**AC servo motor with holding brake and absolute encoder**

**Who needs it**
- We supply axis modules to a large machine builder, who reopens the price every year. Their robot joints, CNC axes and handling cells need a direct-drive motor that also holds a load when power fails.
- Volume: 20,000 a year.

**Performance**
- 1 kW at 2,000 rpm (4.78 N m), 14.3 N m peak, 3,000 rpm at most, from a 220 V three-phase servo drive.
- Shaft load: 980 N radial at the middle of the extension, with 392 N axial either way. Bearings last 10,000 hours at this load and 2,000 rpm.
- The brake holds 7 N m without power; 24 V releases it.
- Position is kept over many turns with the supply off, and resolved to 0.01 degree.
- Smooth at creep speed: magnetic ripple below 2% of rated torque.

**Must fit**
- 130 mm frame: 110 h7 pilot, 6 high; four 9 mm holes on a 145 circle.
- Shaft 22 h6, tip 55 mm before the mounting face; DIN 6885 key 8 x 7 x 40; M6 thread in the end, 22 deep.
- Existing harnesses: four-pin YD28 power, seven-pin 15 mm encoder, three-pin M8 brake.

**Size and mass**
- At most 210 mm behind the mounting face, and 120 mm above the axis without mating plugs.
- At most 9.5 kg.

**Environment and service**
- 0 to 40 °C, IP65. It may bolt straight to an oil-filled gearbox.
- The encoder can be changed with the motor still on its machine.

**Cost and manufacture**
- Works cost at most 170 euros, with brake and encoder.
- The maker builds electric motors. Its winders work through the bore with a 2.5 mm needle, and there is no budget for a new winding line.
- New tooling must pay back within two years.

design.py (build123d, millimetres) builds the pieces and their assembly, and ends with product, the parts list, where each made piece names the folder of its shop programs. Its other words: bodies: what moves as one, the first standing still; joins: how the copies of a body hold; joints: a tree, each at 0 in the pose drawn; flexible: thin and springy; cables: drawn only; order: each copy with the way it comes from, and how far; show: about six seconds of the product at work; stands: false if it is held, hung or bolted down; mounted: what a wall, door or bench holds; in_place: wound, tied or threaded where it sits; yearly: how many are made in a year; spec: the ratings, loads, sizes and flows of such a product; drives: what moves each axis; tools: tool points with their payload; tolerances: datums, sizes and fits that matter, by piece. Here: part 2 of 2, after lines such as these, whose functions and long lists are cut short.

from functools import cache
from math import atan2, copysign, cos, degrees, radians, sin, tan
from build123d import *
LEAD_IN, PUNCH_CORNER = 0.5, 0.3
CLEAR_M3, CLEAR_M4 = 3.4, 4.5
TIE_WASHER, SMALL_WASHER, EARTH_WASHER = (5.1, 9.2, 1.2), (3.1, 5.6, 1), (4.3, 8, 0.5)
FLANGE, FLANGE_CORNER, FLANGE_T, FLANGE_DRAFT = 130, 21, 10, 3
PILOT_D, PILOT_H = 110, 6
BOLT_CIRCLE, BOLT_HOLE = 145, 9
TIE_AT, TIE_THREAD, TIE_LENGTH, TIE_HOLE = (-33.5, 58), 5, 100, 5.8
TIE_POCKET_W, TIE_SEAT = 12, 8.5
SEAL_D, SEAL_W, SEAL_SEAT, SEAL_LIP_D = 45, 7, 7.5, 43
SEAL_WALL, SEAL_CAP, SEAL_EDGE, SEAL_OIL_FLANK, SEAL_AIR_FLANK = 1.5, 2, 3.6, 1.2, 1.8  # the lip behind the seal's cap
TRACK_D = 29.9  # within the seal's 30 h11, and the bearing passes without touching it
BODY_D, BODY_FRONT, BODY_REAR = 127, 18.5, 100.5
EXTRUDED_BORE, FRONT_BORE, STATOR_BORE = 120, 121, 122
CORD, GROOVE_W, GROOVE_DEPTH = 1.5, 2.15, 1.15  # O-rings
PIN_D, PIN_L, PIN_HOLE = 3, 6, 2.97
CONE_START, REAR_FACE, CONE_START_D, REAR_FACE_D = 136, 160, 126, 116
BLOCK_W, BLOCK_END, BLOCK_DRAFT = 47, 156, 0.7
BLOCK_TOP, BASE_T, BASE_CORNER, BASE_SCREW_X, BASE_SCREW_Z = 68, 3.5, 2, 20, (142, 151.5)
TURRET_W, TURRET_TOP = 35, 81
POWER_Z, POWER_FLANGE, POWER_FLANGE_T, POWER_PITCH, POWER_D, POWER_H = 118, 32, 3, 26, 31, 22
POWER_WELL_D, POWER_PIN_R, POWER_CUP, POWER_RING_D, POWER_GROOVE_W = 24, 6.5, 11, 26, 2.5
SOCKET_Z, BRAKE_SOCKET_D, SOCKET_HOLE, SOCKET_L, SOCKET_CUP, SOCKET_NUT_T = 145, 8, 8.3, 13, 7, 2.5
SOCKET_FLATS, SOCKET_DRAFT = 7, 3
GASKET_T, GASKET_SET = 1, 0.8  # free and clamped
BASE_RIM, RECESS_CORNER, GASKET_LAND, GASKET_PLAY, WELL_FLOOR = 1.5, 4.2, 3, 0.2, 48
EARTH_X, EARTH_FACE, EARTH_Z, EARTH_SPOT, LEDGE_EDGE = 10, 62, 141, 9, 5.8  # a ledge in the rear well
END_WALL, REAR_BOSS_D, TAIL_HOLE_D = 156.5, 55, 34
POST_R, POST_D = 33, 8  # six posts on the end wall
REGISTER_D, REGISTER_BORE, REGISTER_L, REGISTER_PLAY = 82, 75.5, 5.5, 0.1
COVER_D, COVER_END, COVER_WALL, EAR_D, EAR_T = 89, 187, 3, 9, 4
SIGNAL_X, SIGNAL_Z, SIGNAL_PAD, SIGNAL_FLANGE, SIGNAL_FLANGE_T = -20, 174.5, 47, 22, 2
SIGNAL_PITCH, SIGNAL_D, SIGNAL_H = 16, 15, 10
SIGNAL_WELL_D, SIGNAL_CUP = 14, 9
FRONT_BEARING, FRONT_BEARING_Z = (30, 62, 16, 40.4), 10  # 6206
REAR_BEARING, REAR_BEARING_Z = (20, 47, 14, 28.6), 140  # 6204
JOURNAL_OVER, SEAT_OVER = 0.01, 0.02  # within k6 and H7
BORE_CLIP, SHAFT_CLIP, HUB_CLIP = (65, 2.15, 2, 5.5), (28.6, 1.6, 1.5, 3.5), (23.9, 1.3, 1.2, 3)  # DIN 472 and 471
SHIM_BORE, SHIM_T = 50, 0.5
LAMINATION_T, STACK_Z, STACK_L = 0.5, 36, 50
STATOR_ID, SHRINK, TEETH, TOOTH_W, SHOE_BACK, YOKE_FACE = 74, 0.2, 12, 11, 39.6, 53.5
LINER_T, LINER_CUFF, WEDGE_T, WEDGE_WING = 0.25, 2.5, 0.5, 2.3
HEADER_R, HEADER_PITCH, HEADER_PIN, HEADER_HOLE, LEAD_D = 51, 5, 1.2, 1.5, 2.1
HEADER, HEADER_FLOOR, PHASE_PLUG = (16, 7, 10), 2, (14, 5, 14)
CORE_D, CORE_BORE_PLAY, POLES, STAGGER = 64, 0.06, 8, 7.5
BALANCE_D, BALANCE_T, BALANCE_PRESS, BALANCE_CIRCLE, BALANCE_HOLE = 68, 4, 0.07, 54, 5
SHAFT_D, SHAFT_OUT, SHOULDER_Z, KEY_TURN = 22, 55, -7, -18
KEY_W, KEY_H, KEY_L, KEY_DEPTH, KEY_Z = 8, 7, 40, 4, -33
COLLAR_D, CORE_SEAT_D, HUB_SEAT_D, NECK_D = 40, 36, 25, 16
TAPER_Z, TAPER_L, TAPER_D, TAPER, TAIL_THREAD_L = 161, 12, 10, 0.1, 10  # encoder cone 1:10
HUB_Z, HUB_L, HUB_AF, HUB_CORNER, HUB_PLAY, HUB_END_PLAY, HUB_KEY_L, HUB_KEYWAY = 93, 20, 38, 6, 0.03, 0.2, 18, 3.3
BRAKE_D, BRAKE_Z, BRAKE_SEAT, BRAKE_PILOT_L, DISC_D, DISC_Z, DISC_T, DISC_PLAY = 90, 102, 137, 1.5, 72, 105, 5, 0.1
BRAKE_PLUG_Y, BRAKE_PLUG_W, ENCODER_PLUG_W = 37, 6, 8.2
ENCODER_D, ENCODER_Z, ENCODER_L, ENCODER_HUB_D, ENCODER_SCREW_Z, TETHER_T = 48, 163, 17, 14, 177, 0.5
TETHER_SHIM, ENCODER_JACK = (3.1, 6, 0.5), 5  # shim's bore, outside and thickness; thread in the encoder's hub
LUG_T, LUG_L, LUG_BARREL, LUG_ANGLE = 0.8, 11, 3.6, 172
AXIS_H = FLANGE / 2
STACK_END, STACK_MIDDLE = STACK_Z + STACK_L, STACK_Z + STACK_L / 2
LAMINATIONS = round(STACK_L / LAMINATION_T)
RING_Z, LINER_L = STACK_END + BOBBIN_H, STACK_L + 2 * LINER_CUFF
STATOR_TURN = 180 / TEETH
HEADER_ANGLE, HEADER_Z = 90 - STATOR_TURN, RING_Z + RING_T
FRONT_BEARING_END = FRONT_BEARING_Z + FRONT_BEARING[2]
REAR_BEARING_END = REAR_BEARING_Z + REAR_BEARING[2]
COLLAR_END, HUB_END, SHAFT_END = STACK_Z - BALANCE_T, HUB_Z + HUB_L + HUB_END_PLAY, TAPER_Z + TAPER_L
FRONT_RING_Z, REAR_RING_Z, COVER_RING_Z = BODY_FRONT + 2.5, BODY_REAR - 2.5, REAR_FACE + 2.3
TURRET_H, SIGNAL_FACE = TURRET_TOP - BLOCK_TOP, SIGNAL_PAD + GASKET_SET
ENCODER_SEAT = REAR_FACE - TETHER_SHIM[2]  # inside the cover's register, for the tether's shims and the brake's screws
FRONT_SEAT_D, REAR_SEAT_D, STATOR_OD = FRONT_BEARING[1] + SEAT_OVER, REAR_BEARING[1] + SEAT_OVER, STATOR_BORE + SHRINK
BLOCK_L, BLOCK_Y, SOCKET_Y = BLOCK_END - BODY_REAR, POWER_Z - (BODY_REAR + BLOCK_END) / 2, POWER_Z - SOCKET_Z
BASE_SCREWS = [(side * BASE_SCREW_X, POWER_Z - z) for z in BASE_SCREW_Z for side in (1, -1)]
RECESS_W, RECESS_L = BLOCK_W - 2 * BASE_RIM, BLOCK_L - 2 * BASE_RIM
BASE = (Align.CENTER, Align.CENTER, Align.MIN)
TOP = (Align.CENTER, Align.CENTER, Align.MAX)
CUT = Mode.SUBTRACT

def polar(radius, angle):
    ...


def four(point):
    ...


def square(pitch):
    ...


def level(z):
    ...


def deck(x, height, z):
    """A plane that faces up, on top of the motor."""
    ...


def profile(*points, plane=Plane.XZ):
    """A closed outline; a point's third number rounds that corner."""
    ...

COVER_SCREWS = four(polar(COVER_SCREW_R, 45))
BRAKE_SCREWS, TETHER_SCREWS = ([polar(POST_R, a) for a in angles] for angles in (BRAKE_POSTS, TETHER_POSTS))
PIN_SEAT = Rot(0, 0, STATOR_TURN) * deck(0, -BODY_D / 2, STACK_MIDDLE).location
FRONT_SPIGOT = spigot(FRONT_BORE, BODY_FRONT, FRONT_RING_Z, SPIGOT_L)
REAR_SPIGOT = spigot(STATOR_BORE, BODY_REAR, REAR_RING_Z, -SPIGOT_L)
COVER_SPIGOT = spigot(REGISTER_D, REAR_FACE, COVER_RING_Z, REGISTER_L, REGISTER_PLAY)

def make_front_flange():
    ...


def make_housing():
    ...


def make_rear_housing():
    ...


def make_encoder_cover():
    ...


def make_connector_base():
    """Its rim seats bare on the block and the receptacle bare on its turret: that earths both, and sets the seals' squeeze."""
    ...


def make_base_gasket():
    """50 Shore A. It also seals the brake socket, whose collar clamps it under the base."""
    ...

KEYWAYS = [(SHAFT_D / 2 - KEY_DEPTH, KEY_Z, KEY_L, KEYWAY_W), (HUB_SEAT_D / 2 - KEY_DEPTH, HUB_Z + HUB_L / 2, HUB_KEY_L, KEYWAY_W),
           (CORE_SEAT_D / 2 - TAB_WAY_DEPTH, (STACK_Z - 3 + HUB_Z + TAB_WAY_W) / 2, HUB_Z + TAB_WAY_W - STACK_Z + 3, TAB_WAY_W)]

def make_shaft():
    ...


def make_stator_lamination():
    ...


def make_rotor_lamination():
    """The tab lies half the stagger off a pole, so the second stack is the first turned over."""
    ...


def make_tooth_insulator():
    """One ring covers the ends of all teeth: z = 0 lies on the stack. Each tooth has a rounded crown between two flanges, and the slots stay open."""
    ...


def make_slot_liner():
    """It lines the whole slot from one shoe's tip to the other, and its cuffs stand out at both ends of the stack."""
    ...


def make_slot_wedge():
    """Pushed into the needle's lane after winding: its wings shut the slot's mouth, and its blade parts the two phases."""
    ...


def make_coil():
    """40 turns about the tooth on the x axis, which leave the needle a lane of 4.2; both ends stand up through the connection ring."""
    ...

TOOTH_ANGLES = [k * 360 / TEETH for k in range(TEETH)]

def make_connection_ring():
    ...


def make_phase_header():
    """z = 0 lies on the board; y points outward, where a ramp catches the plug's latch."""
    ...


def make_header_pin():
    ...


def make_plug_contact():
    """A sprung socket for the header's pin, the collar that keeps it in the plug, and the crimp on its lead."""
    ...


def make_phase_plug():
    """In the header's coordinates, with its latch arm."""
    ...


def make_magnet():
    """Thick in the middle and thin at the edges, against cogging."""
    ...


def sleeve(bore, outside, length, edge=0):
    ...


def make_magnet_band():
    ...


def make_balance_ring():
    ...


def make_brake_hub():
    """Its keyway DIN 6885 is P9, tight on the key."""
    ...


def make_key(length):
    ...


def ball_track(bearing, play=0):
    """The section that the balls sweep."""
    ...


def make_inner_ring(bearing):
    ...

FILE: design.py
def make_outer_ring(bearing):
    _, outside, width, rim = bearing
    r, shield, inner = outside / 2, outside / 2 - 3.5, rim / 2 + 0.1
    with BuildPart() as ring:
        revolve(profile((r, 0, 0.6), (r, width, 0.6), (shield, width), (shield, width - 0.3), (inner, width - 0.3), (inner, 0.3), (shield, 0.3), (shield, 0)) + ball_track(bearing), Axis.Z)
    return ring.part


def make_circlip(clip, inside=False):
    groove, _, thickness, width = clip
    way = -1 if inside else 1
    r, lugs = groove / 2, groove / 2 + way * width * 0.75
    with BuildPart() as circlip:
        with BuildSketch():
            with Locations((0, 0) if inside else (0, -width / 4)):
                Circle(r if inside else lugs)
            with Locations((0, width / 4) if inside else (0, 0)):
                Circle(lugs if inside else r, mode=CUT)
            eyes = [polar(r + way * width * 0.7, 90 + side * 900 / groove / 2) for side in (1, -1)]
            with Locations(*eyes):
                Circle(width * 0.55)
                Circle(width * 0.25, mode=CUT)
            Rectangle(2, groove, align=(Align.CENTER, Align.MIN), mode=CUT)
        extrude(amount=thickness)
    return circlip.part


def make_bearing_shim():
    """Made up to between 0.4 and 0.7 at assembly, so that the outer ring lies tight between its shoulder and the circlip."""
    return sleeve(SHIM_BORE, FRONT_BEARING[1], SHIM_T)


def make_tether_shim():
    """Made up to between 0.1 and 0.9 at assembly, so that the encoder's tether starts from its middle."""
    return sleeve(*TETHER_SHIM)


def make_wave_washer():
    """Three waves of 100 N/mm that press with 120 N, drawn 0.2 into the bearing."""
    thickness, rise = 0.6, END_WALL - REAR_BEARING_END + 0.2
    with BuildPart() as washer:
        rims = [Edge.make_spline([Vector(*polar(r, a), (rise - thickness) * (1 + cos(radians(3 * a))) / 2) for a in range(0, 360, 10)], periodic=True, parameters=list(range(37)))
                for r in (REAR_BEARING[1] / 2 - 4.5, REAR_BEARING[1] / 2 - 0.5)]
        extrude(Face.make_surface_from_curves(*rims), amount=thickness, dir=(0, 0, 1))
    return washer.part


def make_oil_seal():
    """Its steel cap and the steep flank of its lip face outward, which keeps a gearbox's oil out of the dry motor."""
    r, lip, nose, back = SEAL_D / 2, TRACK_D / 2, SEAL_EDGE - SEAL_OIL_FLANK, SEAL_W - SEAL_WALL
    with BuildPart() as seal:
        revolve(profile((r, 0), (r, SEAL_W - 0.5), (r - 0.5, SEAL_W), (lip + 0.8, SEAL_W), (lip + 0.8, SEAL_EDGE + SEAL_AIR_FLANK), (lip - 0.2, SEAL_EDGE), (lip + 0.8, nose),
                        (lip + 2.5, nose), (lip + 2.5, back), (r - SEAL_WALL, back), (r - SEAL_WALL, SEAL_CAP), (lip + 0.6, SEAL_CAP), (lip + 0.6, 0.8),
                        (lip + 4, 0.8), (lip + 4, 1.3), (lip + 4.7, 1.3), (lip + 4.7, 0)), Axis.Z)
    return seal.part


def make_o_ring(root):
    """It hugs its groove's root."""
    with BuildPart() as ring:
        Torus((root + CORD) / 2, CORD / 2)
    return ring.part


def make_plug(width):
    """A crimp plug with its key; the mouth of its socket lies at z = 0."""
    with BuildPart() as plug:
        with Locations((0, 0, 4)):
            Box(3.6, width, 7, align=TOP)
            with Locations((2, 0)):
                Box(1, 2, 4, align=TOP)
    return plug.part


BRAKE_PLUG = Location((0, BRAKE_PLUG_Y, SOCKET_Z), (90, 0, 0))


def make_brake():
    """End plate, armature on three guide sleeves, and the magnet body, whose spigot enters the bearing seat."""
    # Applied; with 24 V the armature lifts 0.2 and frees the disc. Springs and coil lie inside
    r, armature = BRAKE_D / 2, DISC_Z + DISC_T
    with BuildPart() as brake:
        revolve(profile((26, BRAKE_Z), (r, BRAKE_Z), (r, DISC_Z), (26, DISC_Z)), Axis.Z)
        revolve(profile((26, armature), (r, armature), (r, armature + 4), (26, armature + 4)), Axis.Z)
        spigot_r, pilot = REAR_BEARING[1] / 2 - 0.02, BRAKE_SEAT + BRAKE_PILOT_L
        revolve(profile((18, armature + 4.2), (r, armature + 4.2), (r, BRAKE_SEAT - 1), (r - 1, BRAKE_SEAT), (spigot_r, BRAKE_SEAT), (spigot_r, pilot - 0.3), (spigot_r - 0.3, pilot), (18, pilot)), Axis.Z)
        with Locations(level(BRAKE_Z + 1)), PolarLocations(r - 4.5, 3, 30):
            Cylinder(3.5, DISC_T + 8, align=BASE)
        with Locations(level(BRAKE_SEAT)), Locations(*BRAKE_SCREWS):
            Cylinder(2, 11, align=TOP, mode=CUT)
        # The coil's keyed socket, under the rear well
        with Locations(BRAKE_PLUG):
            with Locations((0, BRAKE_SEAT - SOCKET_Z)):
                Box(7, SOCKET_Z - BRAKE_SEAT + BRAKE_PLUG_W / 2 + 1, 6, align=(Align.CENTER, Align.MIN, Align.MIN))
            add(make_plug(BRAKE_PLUG_W), mode=CUT)
    return brake.part


def make_brake_disc():
    with BuildPart() as disc:
        with BuildSketch():
            Circle(DISC_D / 2)
            RectangleRounded(HUB_AF + DISC_PLAY, HUB_AF + DISC_PLAY, HUB_CORNER, rotation=45, mode=CUT)
        extrude(amount=DISC_T)
        chamfer(disc.faces().sort_by(Axis.Z)[0].inner_wires()[0].edges(), LEAD_IN)
    return disc.part


ENCODER_SOCKET = (ENCODER_D / 2 + 3, -4, SIGNAL_Z)


def make_encoder():
    """Body with its board at the rear, a keyed socket at the side, and a leaf tether with two feet."""
    r, end = ENCODER_D / 2, ENCODER_Z + ENCODER_L
    with BuildPart() as encoder:
        revolve(profile((ENCODER_HUB_D / 2 + 0.1, ENCODER_Z), (r, ENCODER_Z), (r, end - 3), (r - 2, end - 3), (r - 2, end - 1.6), (r, end - 1.6), (r, end), (ENCODER_HUB_D / 2 + 0.1, end)), Axis.Z)
        for side in (1, -1):
            leaf = [(r - 6, ENCODER_Z), (r + 3.5, ENCODER_Z), (r + 3.5, REAR_FACE + TETHER_T), (POST_R + 3.5, REAR_FACE + TETHER_T), (POST_R + 3.5, REAR_FACE),
                    (r + 3.5 - TETHER_T, REAR_FACE), (r + 3.5 - TETHER_T, ENCODER_Z - TETHER_T), (r - 6, ENCODER_Z - TETHER_T)]
            extrude(profile(*[(side * x, z) for x, z in leaf]), amount=5, both=True)
        with Locations(level(REAR_FACE)), Locations(*TETHER_SCREWS):
            Cylinder(CLEAR_M3 / 2, 2, mode=CUT)
        with Locations(Location(ENCODER_SOCKET, (-90, 0, 0))):
            with Locations((-1, 0)):
                Box(8, 10, 8, align=BASE)
            add(make_plug(ENCODER_PLUG_W), mode=CUT)
    return encoder.part


def make_encoder_hub():
    """Its jacking thread lets the centre screw through, and takes a wider one that pushes the hub off its taper."""
    r = ENCODER_HUB_D / 2
    cone = lambda z: (TAPER_D - TAPER * (z - TAPER_Z)) / 2
    with BuildPart() as hub:
        revolve(profile((cone(ENCODER_Z), ENCODER_Z), (r, ENCODER_Z), (r, ENCODER_SCREW_Z), (ENCODER_JACK / 2, ENCODER_SCREW_Z), (ENCODER_JACK / 2, SHAFT_END + 1), (cone(SHAFT_END + 1), SHAFT_END + 1)), Axis.Z)
    return hub.part


def receptacle_flange(size, pitch, hole):
    with BuildSketch() as flange:
        RectangleRounded(size, size, (size - pitch) / 2)
        with Locations(*square(pitch)):
            Circle(hole / 2, mode=CUT)
    return flange.sketch


def make_receptacle(size, pitch, hole, thickness, barrel, height, back, pins, pin_d):
    """Shell with its key, and the insert that carries the contacts."""
    with BuildPart() as shell:
        extrude(receptacle_flange(size, pitch, hole), amount=thickness)
        top, mouth = thickness + height, barrel * 0.4
        revolve(profile((0, -barrel / 4), (back / 2, -barrel / 4), (back / 2, 0), (barrel / 2, 0), (barrel / 2, top - 0.8), (barrel / 2 - 0.8, top), (mouth, top), (mouth, thickness + 1), (0, thickness + 1)), Axis.Z)
        with Locations((0, mouth, thickness)):
            Box(barrel / 12, barrel / 12, height - 1, align=BASE)
        with Locations(*pins):
            Cylinder(pin_d / 2, barrel, mode=CUT)
    return shell.part


def make_contact(d, cup, tip):
    """A pin with its solder cup."""
    with BuildPart() as contact:
        revolve(profile((0, tip), (d / 2, tip, d * 0.4), (d / 2, -cup), (d * 0.3, -cup), (d * 0.3, d - cup), (0, d - cup)), Axis.Z)
    return contact.part


def make_receptacle_gasket(size, pitch, hole, opening):
    with BuildPart() as gasket:
        extrude(receptacle_flange(size, pitch, hole), amount=GASKET_T)
        Cylinder(opening / 2, GASKET_T, align=BASE, mode=CUT)
    return gasket.part


POWER_PINS = four((POWER_PIN_R, 0))
SIGNAL_PINS = [(0, 0), *[polar(3.4, a) for a in range(0, 360, 60)]]
BRAKE_PINS = four((0, 1.7))[:3]


def make_brake_socket():
    """M8 x 1 panel socket (IEC 61076-2-104), put in from behind; its three pins key the plug."""
    r = BRAKE_SOCKET_D / 2
    with BuildPart() as socket:
        revolve(profile((0, -4), (r, -4), (r, -2), (r + 1.5, -2), (r + 1.5, 0), (r, 0), (r, SOCKET_L - 0.5), (r - 0.5, SOCKET_L), (r - 1.2, SOCKET_L), (r - 1.2, 6), (0, 6)), Axis.Z)
        with PolarLocations(SOCKET_FLATS / 2, 2):
            Box(r, BRAKE_SOCKET_D, SOCKET_L, align=(Align.MIN, Align.CENTER, Align.MIN), mode=CUT)
        with Locations(*BRAKE_PINS):
            Cylinder(0.5, 2 * SOCKET_L, mode=CUT)
    return socket.part


def make_socket_nut():
    with BuildPart() as nut:
        with BuildSketch():
            RegularPolygon(5, 6, major_radius=False)
            Circle(BRAKE_SOCKET_D / 2, mode=CUT)
        extrude(amount=SOCKET_NUT_T)
    return nut.part


def make_earth_lug():
    with BuildPart() as lug:
        with BuildSketch():
            Circle(3.6)
            Rectangle(3.6, 8, align=(Align.CENTER, Align.MIN))
            Circle(4.3 / 2, mode=CUT)
        extrude(amount=LUG_T)
        with Locations(Location((0, LUG_L, LUG_T - LUG_BARREL / 2), (90, 0, 0))):
            Cylinder(LUG_BARREL / 2, 5, align=BASE)
            Cylinder(0.9, 5, align=BASE, mode=CUT)
    return lug.part


def make_spring_washer(bore, outside, thickness):
    with BuildPart() as washer:
        add(sleeve(bore, outside, thickness))
        Box(outside, 0.5, thickness, align=(Align.MIN, Align.CENTER, Align.MIN), mode=CUT)
    return washer.part


def make_earth_washer():
    bore, outside, thickness = EARTH_WASHER
    with BuildPart() as washer:
        add(sleeve(*EARTH_WASHER))
        with PolarLocations(outside / 2, 11):
            Box(2, 0.4, thickness, align=BASE, mode=CUT)
    return washer.part


def make_pin():
    with BuildPart() as pin:
        Cylinder(PIN_D / 2, PIN_L, align=BASE)
        chamfer(pin.edges().filter_by(GeomType.CIRCLE), 0.3)
    return pin.part


def make_cap_screw(d, length):
    """ISO 4762"""
    head, key = {4: (7, 3), 5: (8.5, 4)}[d]
    with BuildPart() as screw:
        revolve(profile((0, -length), (d * 0.38, -length), (d / 2, d * 0.12 - length), (d / 2, 0), (head / 2, 0), (head / 2, d * 0.9), (head / 2 - d * 0.08, d), (0, d)), Axis.Z)
        with BuildSketch(level(d)):
            RegularPolygon(key / 2, 6, major_radius=False)
        extrude(amount=-d * 0.55, mode=CUT)
    return screw.part


def make_pan_screw(d, length):
    """ISO 7045"""
    head, height = {2.5: (5, 2.1), 3: (5.6, 2.4), 4: (8, 3.1)}[d]
    with BuildPart() as screw:
        revolve(profile((0, -length), (d * 0.38, -length), (d / 2, d * 0.12 - length), (d / 2, 0), (head / 2, 0), (head / 2, height, height * 0.55), (0, height)), Axis.Z)
        with BuildSketch(level(height)):
            Rectangle(d, d / 5)
            Rectangle(d / 5, d)
        extrude(amount=-height * 0.55, mode=CUT)
    return screw.part


# The motor lies with its shaft toward -y
MOTOR = Plane((0, 0, AXIS_H), x_dir=(-1, 0, 0), z_dir=(0, 1, 0)).location
ROTOR = MOTOR * Rot(0, 0, KEY_TURN)
STATOR = MOTOR * Rot(0, 0, STATOR_TURN)
POWER = MOTOR * deck(0, TURRET_TOP, POWER_Z).location
LID = MOTOR * deck(0, BLOCK_TOP, POWER_Z).location
SIGNAL = MOTOR * deck(SIGNAL_X, SIGNAL_FACE, SIGNAL_Z).location
EARTH = MOTOR * deck(EARTH_X, EARTH_FACE, EARTH_Z).location * Rot(0, 0, LUG_ANGLE - 90)
SOCKET = LID * Pos(0, SOCKET_Y)
PHASES = MOTOR * Pos(0, HEADER_R, HEADER_Z)
OVER = Rot(0, 180, 0)


def at(z, x=0, y=0):
    return Pos(x, y, z)


if __name__ == "__main__":
    stator_lamination, rotor_lamination = make_stator_lamination(), make_rotor_lamination()
    insulator, coil, magnet, balance_ring = make_tooth_insulator(), make_coil(), make_magnet(), make_balance_ring()
    tie_screw, spring_washer = make_cap_screw(TIE_THREAD, TIE_LENGTH), make_spring_washer(*TIE_WASHER)
    small_washer, earth_washer, liner, wedge = make_spring_washer(*SMALL_WASHER), make_earth_washer(), make_slot_liner(), make_slot_wedge()
    screw_m4, brake_screw, power_screw = make_cap_screw(4, 12), make_cap_screw(4, 30), make_pan_screw(3, 25)
    pan_m3, base_screw, signal_screw = make_pan_screw(3, 6), make_pan_screw(3, 10), make_pan_screw(2.5, 6)
    power_contact, signal_contact, brake_contact = make_contact(3, POWER_CUP, 18), make_contact(1, SIGNAL_CUP, 9), make_contact(1, SOCKET_CUP, SOCKET_L - 1)
    header_pin, plug_contact, tether_shim = make_header_pin(), make_plug_contact(), make_tether_shim()
    half = LAMINATIONS // 2
    assembly = Compound(children=[
        MOTOR * make_front_flange(),  # Front flange-1
        MOTOR * make_housing(),  # Housing-1
        MOTOR * make_rear_housing(),  # Rear housing-1
        MOTOR * make_encoder_cover(),  # Encoder cover-1
        *[STATOR * at(STACK_Z + k * LAMINATION_T) * stator_lamination for k in range(LAMINATIONS)],  # Stator lamination
        *[STATOR * Rot(0, 0, a + 180 / TEETH) * at(STACK_MIDDLE) * liner for a in TOOTH_ANGLES],  # Slot liner
        *[STATOR * end * insulator for end in (at(STACK_END), at(STACK_Z) * Rot(180, 0, 0))],  # Tooth insulator
        *[STATOR * Rot(0, 0, a) * at(STACK_MIDDLE) * coil for a in TOOTH_ANGLES],  # Coil
        *[STATOR * Rot(0, 0, a + 180 / TEETH) * at(STACK_MIDDLE) * wedge for a in TOOTH_ANGLES],  # Slot wedge
        STATOR * at(RING_Z) * make_connection_ring(),  # Connection ring-1
        PHASES * make_phase_header(),  # Phase header-1
        *[PHASES * Pos(k * HEADER_PITCH, 0) * header_pin for k in (-1, 0, 1)],  # Header pin
        PHASES * make_phase_plug(),  # Phase plug-1
        *[PHASES * Pos(k * HEADER_PITCH, 0) * plug_contact for k in (-1, 0, 1)],  # Plug contact
        MOTOR * PIN_SEAT * make_pin(),  # Stator pin-1
        ROTOR * make_shaft(),  # Shaft-1
        *[ROTOR * (at(STACK_Z + k * LAMINATION_T) if k < half else at(STACK_Z + (k + 1) * LAMINATION_T) * OVER) * rotor_lamination for k in range(LAMINATIONS)],  # Rotor lamination
        *[ROTOR * at(z) * Rot(0, 0, k * 360 / POLES + side * STAGGER / 2) * magnet for z, side in ((STACK_Z, 1), (STACK_MIDDLE, -1)) for k in range(POLES)],  # Magnet
        ROTOR * at(STACK_Z) * make_magnet_band(),  # Magnet band-1
        *[ROTOR * at(z) * balance_ring for z in (COLLAR_END, STACK_END)],  # Balance ring
        ROTOR * deck(0, *KEYWAYS[0][:2]).location * make_key(KEY_L),  # Output key-1
        ROTOR * deck(0, *KEYWAYS[1][:2]).location * make_key(HUB_KEY_L),  # Hub key-1
        ROTOR * at(HUB_Z) * Rot(0, 0, 90) * make_brake_hub(),  # Brake hub-1
        ROTOR * at(HUB_END) * make_circlip(HUB_CLIP),  # Hub circlip-1
        ROTOR * at(FRONT_BEARING_Z - SHAFT_CLIP[2]) * make_circlip(SHAFT_CLIP),  # Shaft circlip-1
        MOTOR * at(FRONT_BEARING_END) * make_bearing_shim(),  # Bearing shim-1
        MOTOR * at(FRONT_BEARING_END + SHIM_T) * make_circlip(BORE_CLIP, inside=True),  # Bore circlip-1
        ROTOR * at(FRONT_BEARING_Z) * make_inner_ring(FRONT_BEARING),  # Front bearing inner ring-1
        MOTOR * at(FRONT_BEARING_Z) * make_outer_ring(FRONT_BEARING),  # Front bearing outer ring-1
        ROTOR * at(REAR_BEARING_Z) * make_inner_ring(REAR_BEARING),  # Rear bearing inner ring-1
        MOTOR * at(REAR_BEARING_Z) * make_outer_ring(REAR_BEARING),  # Rear bearing outer ring-1
        MOTOR * at(REAR_BEARING_END - 0.2) * make_wave_washer(),  # Wave washer-1
        MOTOR * at(SEAL_SEAT - SEAL_W) * make_oil_seal(),  # Oil seal-1
        MOTOR * at(FRONT_RING_Z) * make_o_ring(FRONT_BORE - 2 * GROOVE_DEPTH),  # Front O-ring-1
        MOTOR * at(REAR_RING_Z) * make_o_ring(STATOR_BORE - 2 * GROOVE_DEPTH),  # Rear O-ring-1
        MOTOR * at(COVER_RING_Z) * make_o_ring(REGISTER_D - 2 * GROOVE_DEPTH),  # Cover O-ring-1
        *[MOTOR * at(TIE_SEAT, *p) * OVER * spring_washer for p in four(TIE_AT)],  # Spring washer
        *[MOTOR * at(TIE_SEAT - TIE_WASHER[2], *p) * OVER * tie_screw for p in four(TIE_AT)],  # Tie screw
        MOTOR * make_brake(),  # Brake-1
        ROTOR * at(DISC_Z) * make_brake_disc(),  # Brake disc-1
        *[MOTOR * at(ENCODER_SEAT, *p) * brake_screw for p in BRAKE_SCREWS],  # Brake screw
        MOTOR * BRAKE_PLUG * make_plug(BRAKE_PLUG_W),  # Brake plug-1
        MOTOR * make_encoder(),  # Encoder-1
        ROTOR * make_encoder_hub(),  # Encoder hub-1
        ROTOR * at(ENCODER_SCREW_Z) * screw_m4,  # Encoder centre screw-1
        *[MOTOR * at(ENCODER_SEAT, *p) * tether_shim for p in TETHER_SCREWS],  # Tether shim
        *[MOTOR * at(REAR_FACE + TETHER_T, *p) * pan_m3 for p in TETHER_SCREWS],  # Tether screw
        MOTOR * Location(ENCODER_SOCKET, (-90, 0, 0)) * make_plug(ENCODER_PLUG_W),  # Encoder plug-1
        *[MOTOR * at(REAR_FACE + EAR_T, *p) * screw_m4 for p in COVER_SCREWS],  # Cover screw
        POWER * make_receptacle(POWER_FLANGE, POWER_PITCH, 3.3, POWER_FLANGE_T, POWER_D, POWER_H, POWER_WELL_D - 3, POWER_PINS, 3),  # Power receptacle-1
        *[POWER * Pos(*p) * power_contact for p in POWER_PINS],  # Power contact
        POWER * at(CORD / 2 - GROOVE_DEPTH) * make_o_ring(POWER_RING_D),  # Power O-ring-1
        *[POWER * at(POWER_FLANGE_T, *p) * small_washer for p in square(POWER_PITCH)],  # Power washer
        *[POWER * at(POWER_FLANGE_T + SMALL_WASHER[2], *p) * power_screw for p in square(POWER_PITCH)],  # Power screw
        SIGNAL * make_receptacle(SIGNAL_FLANGE, SIGNAL_PITCH, 2.8, SIGNAL_FLANGE_T, SIGNAL_D, SIGNAL_H, SIGNAL_WELL_D - 2, SIGNAL_PINS, 1),  # Encoder receptacle-1
        *[SIGNAL * Pos(*p) * signal_contact for p in SIGNAL_PINS],  # Encoder contact
        SIGNAL * at(-GASKET_SET) * make_receptacle_gasket(SIGNAL_FLANGE, SIGNAL_PITCH, 2.8, SIGNAL_WELL_D),  # Encoder gasket-1
        *[SIGNAL * at(SIGNAL_FLANGE_T, *p) * signal_screw for p in square(SIGNAL_PITCH)],  # Receptacle screw
        LID * make_connector_base(),  # Connector base-1
        LID * make_base_gasket(),  # Base gasket-1
        *[LID * at(BASE_T, *p) * small_washer for p in BASE_SCREWS],  # Base washer
        *[LID * at(BASE_T + SMALL_WASHER[2], *p) * base_screw for p in BASE_SCREWS],  # Base screw
        SOCKET * make_brake_socket(),  # Brake socket-1
        *[SOCKET * Pos(*p) * brake_contact for p in BRAKE_PINS],  # Brake contact
        LID * at(BASE_T, 0, SOCKET_Y) * make_socket_nut(),  # Socket nut-1
        *[EARTH * at(z) * earth_washer for z in (0, EARTH_WASHER[2] + LUG_T)],  # Earth washer
        EARTH * at(EARTH_WASHER[2]) * make_earth_lug(),  # Earth lug-1
        EARTH * at(2 * EARTH_WASHER[2] + LUG_T) * make_pan_screw(4, 8),  # Earth screw-1
    ])


def world(x, y, z):
    return [round(-x, 2), round(z, 2), round(y + AXIS_H, 2)]


def way(x, y, z):
    return [round(-x, 4), round(z, 4), round(y, 4)]


def copies(name, count, first=1):
    return [f"{name}-{k}" for k in range(first, first + count)]


def put(names, side, travel):
    return {"put": [names] if isinstance(names, str) else names, "from": side, "travel": travel}


def cable(d, colour, *points):
    return {"d": d, "finish": f"{colour} plastic", "through": [["frame", world(*p), way(*v)] for p, v in points]}


def around(radius, angle, z, heading):
    """A point in the room round the brake, and a way from it: 0 is rearward, 90 toward the smaller angles."""
    return (*polar(radius, angle), z), (*polar(sin(radians(heading)), angle - 90), cos(radians(heading)))


def slack(radius, bend):
    """A lead's spare length: a loop beside the brake, which lets the connector base be lifted off."""
    return around(radius, LOOP_ANGLE, LOOP_Z + bend, 270), around(radius, LOOP_ANGLE + degrees(bend / radius), LOOP_Z, 180), around(radius, LOOP_ANGLE, LOOP_Z - bend, 90)


def power_cup(name):
    x, y = POWER_PINS[PINOUT.index(name)]
    return (x, CUPS, POWER_Z - y), UP


def phase_lead(colour, phase, rise):
    """From the phase's pole of the plug round its loop, and up the well to its contact."""
    pole = PLUG_POLES[phase]
    x, bend = pole * HEADER_PITCH, 9.5 + 2.5 * pole
    return cable(LEAD_D, colour, ((x, HEADER_R, HEADER_Z + HEADER_FLOOR + PHASE_PLUG[2]), BACK), ((x, HEADER_R - 1, LOOP_Z + bend - 10), BACK), around(49, 102 - 6 * pole, LOOP_Z + bend, 270),
                 *slack(49, bend), rise, power_cup(phase))


def feature(radius, z, **limits):
    """A tolerance on the round or plane face at that radius and z, underneath."""
    return {"at": [0, -radius, z], **limits}


def spigot_fit(outline, position):
    """The register and the root of its O-ring's groove."""
    face, near, root, other, *_ = outline
    return [feature(face[0], (face[1] + near[1]) / 2, size="h7", position=position, ra=1.6), feature(root[0], (root[1] + other[1]) / 2, size="h9", ra=1.6)]


def thread(d, pitch, start, end, male=False):
    return {"male": male, "d": d, "pitch": pitch, "from": list(start), "to": list(end)}


FRONT, REAR, ABOVE, BELOW = [0, -1, 0], [0, 1, 0], [0, 0, 1], [0, 0, -1]
BACK, UP = (0, 0, 1), (0, 1, 0)
KEY_SIDE = way(*polar(1, 90 + KEY_TURN), 0)
STATOR_STACK, ROTOR_STACK = copies("Stator lamination", LAMINATIONS), copies("Rotor lamination", LAMINATIONS)
PACKS = {"front pack": ROTOR_STACK[:LAMINATIONS // 2], "rear pack": ROTOR_STACK[LAMINATIONS // 2:]}
MAGNETS, COILS, LINERS, WEDGES = copies("Magnet", 2 * POLES), copies("Coil", TEETH), copies("Slot liner", TEETH), copies("Slot wedge", TEETH)
LUG_WAY = (cos(radians(LUG_ANGLE)), 0, -sin(radians(LUG_ANGLE)))
LUG_END_AT = (EARTH_X + LUG_L * LUG_WAY[0], EARTH_FACE + EARTH_WASHER[2] + LUG_T - LUG_BARREL / 2, EARTH_Z + LUG_L * LUG_WAY[2])
CUPS, LOOP_ANGLE, LOOP_Z = TURRET_TOP - POWER_CUP, 120, 127.5
# Power contacts 1 to 4, and each phase's place along x in the header, in pitches
PINOUT, PLUG_POLES = ("earth", "U", "V", "W"), {"U": 1, "V": 0, "W": -1}
PLUG_OUT = POWER_Z - HEADER_Z - HEADER_FLOOR - PHASE_PLUG[2] / 2
BLACK = "#161616 paint"
BRAKE = "spring-applied holding brake 24 V DC 0.7 A, 8 N m, 90 x 35, with keyed socket"
ENCODER = f"absolute multi-turn encoder 17 bit, 5 V 0.1 A, RS-485, 1:10 taper with M{ENCODER_JACK} jacking thread, leaf tether for 0.5 of end play each way"
POWER_SOCKET = "circular flange receptacle YD28, 4 pins, 500 V 25 A, shell plated conductive black"
SIGNAL_SOCKET = "circular flange receptacle 15 mm, 7 pins, 30 V 3 A, shell plated conductive black"
BRAKE_SOCKET = "M8 panel receptacle with flats, rear mounted, 3 pins, 60 V 4 A"
BOARD_HEADER = f"keyed board header, 3 poles, {HEADER_PITCH} mm pitch, 400 V 20 A, 150 C"
LATCHED_PLUG = f"keyed crimp plug with latch, 3 poles, {HEADER_PITCH} mm pitch, 400 V 20 A, 150 C"
SMALL_SPRING_WASHER = {"bought": "spring washer DIN 7980 M3", "material": "spring steel", "finish": "zinc steel", "grams": 0.1}

product = {
    "name": "AC servo motor 130 mm, 1 kW, with brake",
    "yearly": 20000,
    "pieces": {
        # Painted black all over, except for the turned mounting face, pilot and bores
        "Front flange": {"folder": "front_flange", "material": "aluminium A380", "finish": "aluminium", "inside": BLACK},
        "Housing": {"folder": "housing", "material": "aluminium 6063-T6", "finish": BLACK},
        "Rear housing": {"folder": "rear_housing", "material": "aluminium A380", "finish": BLACK},
        "Encoder cover": {"folder": "encoder_cover", "material": "aluminium A380", "finish": BLACK},
        "Shaft": {"folder": "shaft", "material": "steel C45", "finish": "steel"},
        "Stator lamination": {"folder": "stator_lamination", "material": "electrical steel M400-50A", "finish": "steel"},
        "Rotor lamination": {"folder": "rotor_lamination", "material": "electrical steel M400-50A", "finish": "steel"},
        "Tooth insulator": {"folder": "tooth_insulator", "material": "PA6-GF30 V0", "finish": "#e6dfc8 plastic"},
        "Connection ring": {"folder": "connection_ring", "material": "FR4", "finish": "green plastic"},
        "Balance ring": {"folder": "balance_ring", "material": "brass C360", "finish": "brass"},
        "Brake hub": {"folder": "brake_hub", "material": "sintered steel", "finish": "blackened steel"},
        "Connector base": {"folder": "connector_base", "material": "aluminium A380", "finish": BLACK},
        "Base gasket": {"folder": "base_gasket", "material": "rubber NBR", "finish": "black rubber"},
        # Wire, liner, wedge and band are bought on reels and take their shape on the motor
        "Coil": {"bought": "enamelled copper winding wire 1.0 mm, class H, 40 turns", "material": "copper", "finish": "copper", "grams": 43},
        "Slot liner": {"bought": f"aramid slot paper {LINER_T} x {LINER_L:g}, class H", "material": "aramid paper", "finish": "#e8dcb0 plastic", "grams": 0.8, "flexible": True},
        "Slot wedge": {"bought": f"T slot wedge with phase barrier, aramid paper {WEDGE_T}, class H", "material": "aramid paper", "finish": "#d8c890 plastic", "grams": 0.6, "flexible": True},
        "Phase header": {"bought": BOARD_HEADER, "material": "PA6-GF30 V0", "finish": "white plastic", "grams": 0.8},
        "Header pin": {"bought": BOARD_HEADER, "material": "brass C360", "finish": "tin", "grams": 0.1},
        "Phase plug": {"bought": LATCHED_PLUG, "material": "PA6", "finish": "white plastic", "grams": 1},
        "Plug contact": {"bought": LATCHED_PLUG, "material": "brass C360", "finish": "tin", "grams": 0.45},
        "Magnet": {"bought": "arc magnet NdFeB N38SH 23 x 25 x 4, nickel plated", "material": "NdFeB", "finish": "nickel", "grams": 13.5},
        "Magnet band": {"bought": "glass-fibre banding tape with epoxy, 0.25", "material": "glass fibre", "finish": "#c9b46a plastic", "grams": 5},
        "Stator pin": {"bought": f"ISO2338 {PIN_D}x{PIN_L}"},
        "Output key": {"bought": f"parallel key DIN 6885 A {KEY_W}x{KEY_H}x{KEY_L}", "material": "steel C45", "finish": "steel", "grams": 17},
        "Hub key": {"bought": f"parallel key DIN 6885 A {KEY_W}x{KEY_H}x{HUB_KEY_L}", "material": "steel C45", "finish": "steel", "grams": 7},
        "Hub circlip": {"bought": "circlip DIN 471 25x1.2", "material": "spring steel", "finish": "blackened steel", "grams": 1.9, "flexible": True},
        "Shaft circlip": {"bought": "circlip DIN 471 30x1.5", "material": "spring steel", "finish": "blackened steel", "grams": 3.3, "flexible": True},
        "Bore circlip": {"bought": "circlip DIN 472 62x2", "material": "spring steel", "finish": "blackened steel", "grams": 11, "flexible": True},
        "Bearing shim": {"bought": f"shim ring DIN 988 {SHIM_BORE}x{FRONT_BEARING[1]}x{SHIM_T}", "material": "spring steel", "finish": "steel", "grams": 4.1},
        "Front bearing inner ring": {"bought": "ball bearing 6206-2Z C3, 30x62x16", "material": "bearing steel 100Cr6", "finish": "steel", "grams": 60},
        "Front bearing outer ring": {"bought": "ball bearing 6206-2Z C3, 30x62x16", "material": "bearing steel 100Cr6", "finish": "steel", "grams": 140},
        "Rear bearing inner ring": {"bought": "ball bearing 6204-2Z C3, 20x47x14", "material": "bearing steel 100Cr6", "finish": "steel", "grams": 30},
        "Rear bearing outer ring": {"bought": "ball bearing 6204-2Z C3, 20x47x14", "material": "bearing steel 100Cr6", "finish": "steel", "grams": 80},
        "Wave washer": {"bought": "bearing preload wave washer 38x46x0.6, free height 3.7", "material": "spring steel", "finish": "blackened steel", "grams": 2.5, "flexible": True},
        "Oil seal": {"bought": "radial shaft seal 30x45x7, form C, steel case and cap, NBR lip", "material": "rubber NBR", "finish": "zinc steel", "grams": 12},
        "Front O-ring": {"bought": "ORING 118x1.5"},
        "Rear O-ring": {"bought": "ORING 119x1.5"},
        "Cover O-ring": {"bought": "ORING 79x1.5"},
        "Spring washer": {"bought": "spring washer DIN 127 B M5", "material": "spring steel", "finish": "zinc steel", "grams": 0.4},
        "Tie screw": {"bought": f"ISO4762 M{TIE_THREAD}x{TIE_LENGTH}", "finish": "zinc steel"},
        "Brake": {"bought": BRAKE, "material": "mild steel S235", "finish": "zinc steel", "grams": 1120,
                  "threads": [thread(4, 0.7, (*p, BRAKE_SEAT), (*p, BRAKE_SEAT - 11)) for p in BRAKE_SCREWS]},
        "Brake disc": {"bought": BRAKE, "material": "phenolic laminate", "finish": "#5a4632 plastic", "grams": 30},
        "Brake screw": {"bought": "ISO4762 M4x30"},
        "Brake plug": {"bought": "keyed crimp plug, 2 poles, 60 V 3 A", "material": "PA6", "finish": "white plastic", "grams": 0.2},
        "Encoder": {"bought": ENCODER, "material": "aluminium 6061-T6", "finish": "aluminium", "grams": 55},
        "Encoder hub": {"bought": ENCODER, "material": "stainless steel 303", "finish": "steel", "grams": 12},
        "Encoder centre screw": {"bought": "ISO4762 M4x12"},
        "Tether shim": {"bought": f"shim ring DIN 988 3x6x{TETHER_SHIM[2]}", "material": "spring steel", "finish": "steel", "grams": 0.1},
        "Tether screw": {"bought": "ISO7045 M3x6"},
        "Encoder plug": {"bought": "keyed crimp plug, 7 poles, 1 mm pitch, 1 A", "material": "PA6", "finish": "white plastic", "grams": 0.3},

        "Cover screw": {"bought": "ISO4762 M4x12", "finish": "zinc steel"},
        "Power receptacle": {"bought": POWER_SOCKET, "material": "aluminium 6061-T6", "finish": "black zinc", "grams": 32},
        "Power contact": {"bought": POWER_SOCKET, "material": "brass C360", "finish": "silver", "grams": 1.6},
        "Power O-ring": {"bought": f"ORING {POWER_RING_D}x{CORD}"},
        "Power washer": SMALL_SPRING_WASHER,
        "Power screw": {"bought": "ISO7045 M3x25", "finish": "zinc steel"},
        "Encoder receptacle": {"bought": SIGNAL_SOCKET, "material": "aluminium 6061-T6", "finish": "black zinc", "grams": 8},
        "Encoder contact": {"bought": SIGNAL_SOCKET, "material": "brass C360", "finish": "gold", "grams": 0.1},
        "Encoder gasket": {"bought": "flange gasket for 15 mm receptacles, NBR 1 mm", "material": "rubber NBR", "finish": "black rubber", "grams": 0.4},
        "Receptacle screw": {"bought": "ISO7045 M2.5x6", "finish": "zinc steel"},
        "Brake socket": {"bought": BRAKE_SOCKET, "material": "brass C360", "finish": "nickel", "grams": 4, "threads": [thread(BRAKE_SOCKET_D, 1, (0, 0, SOCKET_L - 0.5), (0, 0, 0), True)]},
        "Brake contact": {"bought": BRAKE_SOCKET, "material": "brass C360", "finish": "gold", "grams": 0.1},
        "Socket nut": {"bought": "panel nut M8x1, 10 across flats", "material": "brass C360", "finish": "nickel", "grams": 0.8, "threads": [thread(BRAKE_SOCKET_D, 1, (0, 0, 0), (0, 0, SOCKET_NUT_T))]},
        "Base washer": SMALL_SPRING_WASHER,
        "Base screw": {"bought": "ISO7045 M3x10", "finish": "zinc steel"},
        "Earth lug": {"bought": "ring terminal M4, 1.5 mm2, tinned copper", "material": "copper", "finish": "tin", "grams": 0.6},
        "Earth washer": {"bought": "serrated lock washer DIN 6798 A M4", "material": "spring steel", "finish": "zinc steel", "grams": 0.14},
        "Earth screw": {"bought": "ISO7045 M4x8"},
    },
    "bodies": {
        "frame": ["Front flange-1"],
        "rotor": ["Shaft-1", *ROTOR_STACK, *MAGNETS, "Magnet band-1", *copies("Balance ring", 2), "Output key-1", "Hub key-1", "Brake hub-1", "Hub circlip-1", "Shaft circlip-1",
                  "Front bearing inner ring-1", "Rear bearing inner ring-1", "Brake disc-1", "Encoder hub-1", "Encoder centre screw-1"],
    },
    "joins": [
        # Both stacks are bonded by the baking varnish on the strip, and built up to their length or at most 0.5 over
        *[[a, b, "glue"] for stack in (STATOR_STACK, ROTOR_STACK) for a, b in zip(stack, stack[1:])],
        # The housing is shrunk on at 170 C, 0.15 to 0.29 tight, and grips until it passes 125 C; not pressed
        *[[lamination, "Housing-1", "press"] for lamination in STATOR_STACK],
        # The pin clocks the stator and goes in with sealant
        ["Stator pin-1", "Housing-1", "press"],
        # The impregnating varnish bonds liners, wedges, insulators and coils
        *[[liner, STATOR_STACK[LAMINATIONS // 2], "glue"] for liner in LINERS],
        *[[wedge, liner, "glue"] for wedge, liner in zip(WEDGES, LINERS)],
        ["Tooth insulator-1", STATOR_STACK[-1], "glue"], ["Tooth insulator-2", STATOR_STACK[0], "glue"],
        *[[coil, "Tooth insulator-1", "glue"] for coil in COILS],
        *[[pin, "Connection ring-1", "solder"] for pin in copies("Header pin", 3)], ["Phase plug-1", "Phase header-1", "snap"],
        *[[coil, "Connection ring-1", "solder"] for coil in COILS],
        # Retaining compound fills the play of bore and tab, so that reversing torque finds no backlash
        *[[lamination, "Shaft-1", "glue"] for lamination in ROTOR_STACK],
        *[[magnet, ROTOR_STACK[LAMINATIONS // 4 if k < POLES else -LAMINATIONS // 4], "glue"] for k, magnet in enumerate(MAGNETS)],
        # The band is wound wet over all sixteen magnets and cured
        ["Magnet band-1", MAGNETS[0], "tie"],
        # The balance rings are shrunk on warm; the seal's case is 0.2 oversize and drawn to size
        *[[name, "Shaft-1", "press"] for name in (*copies("Balance ring", 2), "Output key-1", "Hub key-1", "Front bearing inner ring-1", "Rear bearing inner ring-1")],
        ["Oil seal-1", "Front flange-1", "press"], ["Hub key-1", "Brake hub-1", "press"],
        # These plugs hold by a friction latch, and pull out by hand
        ["Encoder plug-1", "Encoder-1", "press"], ["Brake plug-1", "Brake-1", "press"],
        # The contacts come fixed in their inserts
        *[[contact, shell, "press"] for name, count, shell in (("Power contact", 4, "Power receptacle-1"), ("Encoder contact", 7, "Encoder receptacle-1"), ("Brake contact", 3, "Brake socket-1"),
                                                                   ("Header pin", 3, "Phase header-1"))
          for contact in copies(name, count)],
    ],
    "joints": [{"name": "shaft", "type": "hinge", "on": "frame", "moves": "rotor", "at": world(0, 0, 0), "axis": FRONT}],
    # Direct drive by all twelve coils and sixteen magnets: 0.87 N m/A, 3,000 rpm at most
    "drives": [{"joint": "shaft", "by": ["Coil-1", "Magnet-1"], "rated": 4.78, "peak": 14.3, "speed": 18000, "brake": True}],
    # The payload is the rated radial load of 980 N, in the middle of the shaft end
    "tools": [{"on": "Shaft-1", "at": world(0, 0, -SHAFT_OUT / 2), "payload_kg": 100}],
    # Supply, all from the servo drive in its cabinet:
    #   three phases, 220 V, 5.6 A rated and 17 A peak: power contacts 2 U (red), 3 V (white), 4 W (black), 1.25 mm2 leads, keyed plug, header, connection ring, four coils a phase, star;
    #     the sequence U, V, W turns the shaft anticlockwise, seen from its output end
    #   earth: power contact 1, 1.25 mm2 lead, ring terminal between serrated washers on a bare spot face of the rear housing;
    #     machined, unpainted joint faces bond housing, flange, cover, connector base and power receptacle to it, metal on metal
    #   brake, 24 V DC 0.7 A from the drive's brake relay: two of the brake socket's three pins, two 0.5 mm2 leads, keyed plug, brake coil
    #   encoder, 5 V 0.1 A, RS-485 pair, 3.6 V battery pair and screen: encoder receptacle, seven-core cable, keyed plug
    #   The drive's fuses, current limit and thermal model protect winding and leads; the motor has no fuse of its own.
    #   The thermal model is set to 5.5 A, and trips after 3 s at 16.4 A.
    #   The machine's stop button opens the drive's safe torque-off input and the brake relay.
    "cables": [
        # The three receptacles are wired on the bench, each solder cup under a shrink sleeve; nothing is soldered on the closed motor
        phase_lead("red", "U", ((-11, 53.5, 113.5), (0.7, 0.7, -0.14))),
        phase_lead("white", "V", ((-13, 52.5, 117), (0.6, 0.8, 0))),
        phase_lead("black", "W", ((-11, 53.5, 122.5), (0.7, 0.7, 0.14))),
        cable(LEAD_D, "#7fb020", (LUG_END_AT, LUG_WAY), ((-11, 55.5, 138.6), (-0.6, -0.8, 0)), ((-18, 50.3, 138), (-0.9, -0.42, -0.1)), *slack(53.5, LOOP_Z - POWER_Z),
              ((-7, 55, 120), (0.9, 0.44, 0)), power_cup("earth")),
        *[cable(1.2, colour, ((0, BRAKE_PLUG_Y + 3, z), UP), ((4, 44, z), (1, 0, 0)), ((13, 44, z), (1, 0, 0)), ((17, 48, z), UP), ((13, 52, z), (-1, 0, 0)), ((4, 52, z), (-1, 0, 0)),
                ((0, 56, z), UP), ((0, BLOCK_TOP - SOCKET_CUP, z), UP))
          for z, colour in zip((SOCKET_Z - y for _, y in BRAKE_PINS[::2]), ("blue", "yellow"))],
        # Its seven cores fan out to the seven contacts
        cable(3.5, "grey", ((ENCODER_SOCKET[0], ENCODER_SOCKET[1] - 3, SIGNAL_Z), (0, -1, 0)), ((0, -31, SIGNAL_Z), (-1, 0, 0)), ((-31, -2, SIGNAL_Z), UP), ((-24, 21, SIGNAL_Z), (0.4, 0.9, 0)),
              ((SIGNAL_X, SIGNAL_FACE - SIGNAL_CUP, SIGNAL_Z), UP)),
    ],
    # Screws without a lock washer take medium thread locker. Torque in N m: M5 3.5, M4 2, M3 0.8, M2.5 0.4
    "order": [
        {"group": "stator", "steps": [
            {"put": STATOR_STACK[:1]},
            *[put(name, REAR, 2) for name in STATOR_STACK[1:]],
            put(LINERS, REAR, 60), put("Tooth insulator-1", REAR, 10), put("Tooth insulator-2", FRONT, 10),
            {"put": COILS, "in_place": "wound"},
            put(WEDGES, REAR, 70), put("Connection ring-1", REAR, 10), put(["Phase header-1", *copies("Header pin", 3)], REAR, 5)]},
        # The stack's notch runs down the pin, which brings the header to the top
        {"group": "body", "steps": [{"put": ["Housing-1"]}, put("Stator pin-1", way(*polar(1, STATOR_TURN - 90), 0), 10), put("@stator", REAR, 80)]},
        # Each half of the core is stacked and baked on a mandrel, and goes on as one pack
        *[{"group": name, "steps": [{"put": pack[:1]}, *[put(sheet, REAR, 2) for sheet in pack[1:]]]} for name, pack in PACKS.items()],
        {"group": "rotor", "steps": [
            {"put": ["Shaft-1"]},
            put("Balance ring-1", REAR, 145),
            *[put(f"@{name}", REAR, 140) for name in PACKS],
            put("Balance ring-2", REAR, 90),
            *[put(name, way(*polar(1, KEY_TURN + k * 360 / POLES + (STAGGER if k < POLES else -STAGGER) / 2), 0), 10) for k, name in enumerate(MAGNETS)],
            {"put": ["Magnet band-1"], "in_place": "wound"},
            put("Hub key-1", KEY_SIDE, 10)]},
        # The front bearing slides into its seat on the bench
        {"group": "front", "steps": [
            {"put": ["Front flange-1"]},
            put(["Front bearing inner ring-1", "Front bearing outer ring-1"], REAR, 30), put("Bearing shim-1", REAR, 10), put("Bore circlip-1", REAR, 10), put("Front O-ring-1", REAR, 15)]},
        # The brake is screwed in on the bench, its disc centred on a mandrel; its spigot keeps the bearing in
        {"group": "rear", "steps": [
            {"put": ["Rear housing-1"]},
            put("Wave washer-1", FRONT, 70), put(["Rear bearing inner ring-1", "Rear bearing outer ring-1"], FRONT, 65),
            put(["Brake-1", "Brake disc-1"], FRONT, 60), put(copies("Brake screw", 4), REAR, 40), put("Rear O-ring-1", FRONT, 10), put("Cover O-ring-1", REAR, 10)]},
        # The socket's nut takes thread locker, and goes a fifth of a turn past contact, which sets the gasket's squeeze
        {"group": "connector base", "steps": [
            {"put": ["Connector base-1"]},
            put("Base gasket-1", BELOW, 10), put(["Brake socket-1", *copies("Brake contact", 3)], BELOW, 20), put("Socket nut-1", ABOVE, 20), put("Power O-ring-1", ABOVE, 5)]},
        {"group": "cover", "steps": [
            {"put": ["Encoder cover-1"]},
            put("Encoder gasket-1", ABOVE, 10), put(["Encoder receptacle-1", *copies("Encoder contact", 7)], ABOVE, 20), put(copies("Receptacle screw", 4), ABOVE, 20)]},
        # The motor is built up on its shaft, which stands in a tube nest for each press, so that no force passes through the balls
        {"put": ["@rotor"]},
        # Tail down, on the rear bearing's shoulder: a sleeve through the seal's bore pushes the inner ring home. A ring backs the flange for the seal
        put("@front", FRONT, 90), put("Shaft circlip-1", FRONT, 70), put("Oil seal-1", FRONT, 70),
        # Turned over, on the output end's shoulder, which stands proud of the pilot
        put("@body", REAR, 160),
        put("Brake hub-1", REAR, 85), put("Hub circlip-1", REAR, 65),
        # No lead hangs from either half. A sleeve through the tail hole pushes the inner ring home, and the shaft is turned until the hub enters the disc
        put("@rear", REAR, 85),
        put(copies("Spring washer", 4), FRONT, 15), put(copies("Tie screw", 4), FRONT, TIE_LENGTH + 15),
        # A gauge on the shaft's cone tells how thick the shims must be
        put(copies("Tether shim", 2), REAR, 20),
        # Direct current holds the rotor on a pole while the encoder is zeroed
        put(["Encoder-1", "Encoder hub-1"], REAR, 20), put("Encoder centre screw-1", REAR, 20), put(copies("Tether screw", 2), REAR, 25), put("Encoder plug-1", BELOW, 8),
        put("@cover", REAR, 30), put(copies("Cover screw", 4), REAR, 30),
        # Both plugs and the earth terminal go in through the open wells, the power leads threaded through the turret
        {"put": ["Phase plug-1", *copies("Plug contact", 3)], "path": [[0, PLUG_OUT, 0], [0, 0, 30]]}, put("Brake plug-1", ABOVE, 40),
        put("Earth washer-1", ABOVE, 10), put("Earth lug-1", ABOVE, 15), put("Earth washer-2", ABOVE, 10), put("Earth screw-1", ABOVE, 20),
        put("@connector base", ABOVE, 20), put(copies("Base washer", 4), ABOVE, 10), put(copies("Base screw", 4), ABOVE, 20),
        put(["Power receptacle-1", *copies("Power contact", 4)], ABOVE, 20), put(copies("Power washer", 4), ABOVE, 25), put(copies("Power screw", 4), ABOVE, 35),
        put("Output key-1", KEY_SIDE, 10),
    ],
    "show": [{"move": {"shaft": 90}, "seconds": 0.6}, {"move": {"shaft": 180}, "seconds": 0.6}, {"move": {"shaft": 90}, "seconds": 0.6},
             {"move": {"shaft": 1080}, "seconds": 2.4, "steady": True}, {"move": {"shaft": 0}, "seconds": 1.8}],
    # With the bearings' widths and the warm frame, the lengths below keep the wave washer's room and the encoder's tether within 0.45 each way, before the tether is shimmed
    "tolerances": {
        "Front flange": {"general": "ISO 2768-mK", "datums": [[0, FLANGE / 2 - 5, 0], [0, PILOT_D / 2, -PILOT_H / 2]], "features": [
            feature(PILOT_D / 2, -PILOT_H / 2, size="h7", ra=1.6), *spigot_fit(FRONT_SPIGOT, 0.04),
            feature(SEAL_D / 2, SEAL_SEAT - SEAL_W / 2, size="H8", position=0.05, ra=1.6),
            feature(FRONT_SEAT_D / 2, FRONT_BEARING_END - 5, size=[-0.02, 0.01], position=0.03, ra=0.8),
            feature(FRONT_SEAT_D / 2 - 0.8, FRONT_BEARING_Z, place=0.03), feature(BODY_D / 2 - 1, BODY_FRONT, place=0.03)]},
        "Housing": {"general": "ISO 2768-mK", "datums": [[0, BODY_D / 2 - 1, BODY_FRONT], [0, STATOR_BORE / 2, STACK_MIDDLE]], "features": [
            feature(STATOR_BORE / 2, STACK_MIDDLE, size=[-0.02, 0.01], ra=1.6), feature(FRONT_BORE / 2, FRONT_RING_Z, size="H7", position=0.04, ra=1.6),
            feature(BODY_D / 2 - 1, BODY_REAR, place=0.05)]},
        "Rear housing": {"general": "ISO 2768-mK", "datums": [[0, -BODY_D / 2 + 1, BODY_REAR], [0, -REAR_SPIGOT[0][0], BODY_REAR - 0.7]], "features": [
            *spigot_fit(REAR_SPIGOT, 0.04), *spigot_fit(COVER_SPIGOT, 0.05),
            feature(REAR_SEAT_D / 2, REAR_BEARING_END - 5, size=[-0.02, 0.005], position=0.03, ra=0.8),
            feature(REAR_BOSS_D / 2 - 1.5, BRAKE_SEAT, place=0.05), feature(REAR_SEAT_D / 2 - 3, END_WALL, place=0.05), feature(POST_R, ENCODER_SEAT, place=0.05)]},
        "Encoder cover": {"general": "ISO 2768-mK", "features": [feature(REGISTER_D / 2, COVER_RING_Z + 1, size="H8", ra=1.6)]},
        "Connector base": {"general": "ISO 2768-mK", "datums": [[BLOCK_W / 2 - BASE_RIM / 2, 0, 0]], "features": [
            {"at": [RECESS_W / 2 - 3, 0, GASKET_SET], "place": 0.05}, feature(POWER_FLANGE / 2 + 0.2, TURRET_H, place=0.04),
            feature((POWER_RING_D + POWER_GROOVE_W) / 2, TURRET_H - GROOVE_DEPTH, place=0.04)]},
        "Stator lamination": {"features": [{"at": [*polar(STATOR_OD / 2, 45), LAMINATION_T / 2], "size": [-0.04, 0.07]}]},
        "Balance ring": {"features": [feature((CORE_SEAT_D - BALANCE_PRESS) / 2, BALANCE_T / 2, size="H6")]},
        "Brake hub": {"features": [{"at": [-(HUB_SEAT_D + HUB_PLAY) / 2, 0, HUB_L / 2], "size": "H7"}]},
        "Shaft": {"general": "ISO 2768-fH", "datums": [[0, -COLLAR_D / 2 + 2, FRONT_BEARING_END], [0, -(FRONT_BEARING[0] + JOURNAL_OVER) / 2, FRONT_BEARING_END - 5]], "features": [
            feature(SHAFT_D / 2, KEY_Z, size="h6", position=0.02, ra=0.8), feature(TRACK_D / 2, SEAL_SEAT - 2, size="h7", ra=0.4),
            feature(CORE_SEAT_D / 2, STACK_MIDDLE, size="js5"), feature(HUB_SEAT_D / 2, DISC_Z, size="h6"),
            *[feature((bearing[0] + JOURNAL_OVER) / 2, end - 5, size=[-0.008, 0.005], ra=0.4) for bearing, end in ((FRONT_BEARING, FRONT_BEARING_END), (REAR_BEARING, REAR_BEARING_END))],
            feature(HUB_SEAT_D / 2 - 1.5, REAR_BEARING_Z, place=0.05),
            # The cone is ground until a ring gauge lies flush with the tail's face, within 0.05 each way
            feature(TAPER_D / 2 - 1.5, SHAFT_END, place=0.05)]},
    },
    "stands": False,
    "mounted": ["Front flange-1"],
    "spec": {
        "grams": 8200,
        "size": [FLANGE, COVER_END + SHAFT_OUT, None],
        "volts": 220, "watts": 1000, "ip": 65, "rpm": 3000, "celsius": [0, 40],
        "mates": [["Front flange-1", f"PCD {BOLT_CIRCLE}"]],
        "loads": [{"on": "Shaft-1", "newtons": 980, "way": BELOW, "at": world(0, 0, -SHAFT_OUT / 2)}, {"on": "Shaft-1", "newtons": 392, "way": REAR, "at": world(0, 0, -SHAFT_OUT)},
                  {"joint": "shaft", "newton_metres": 14.3}],
    },
}
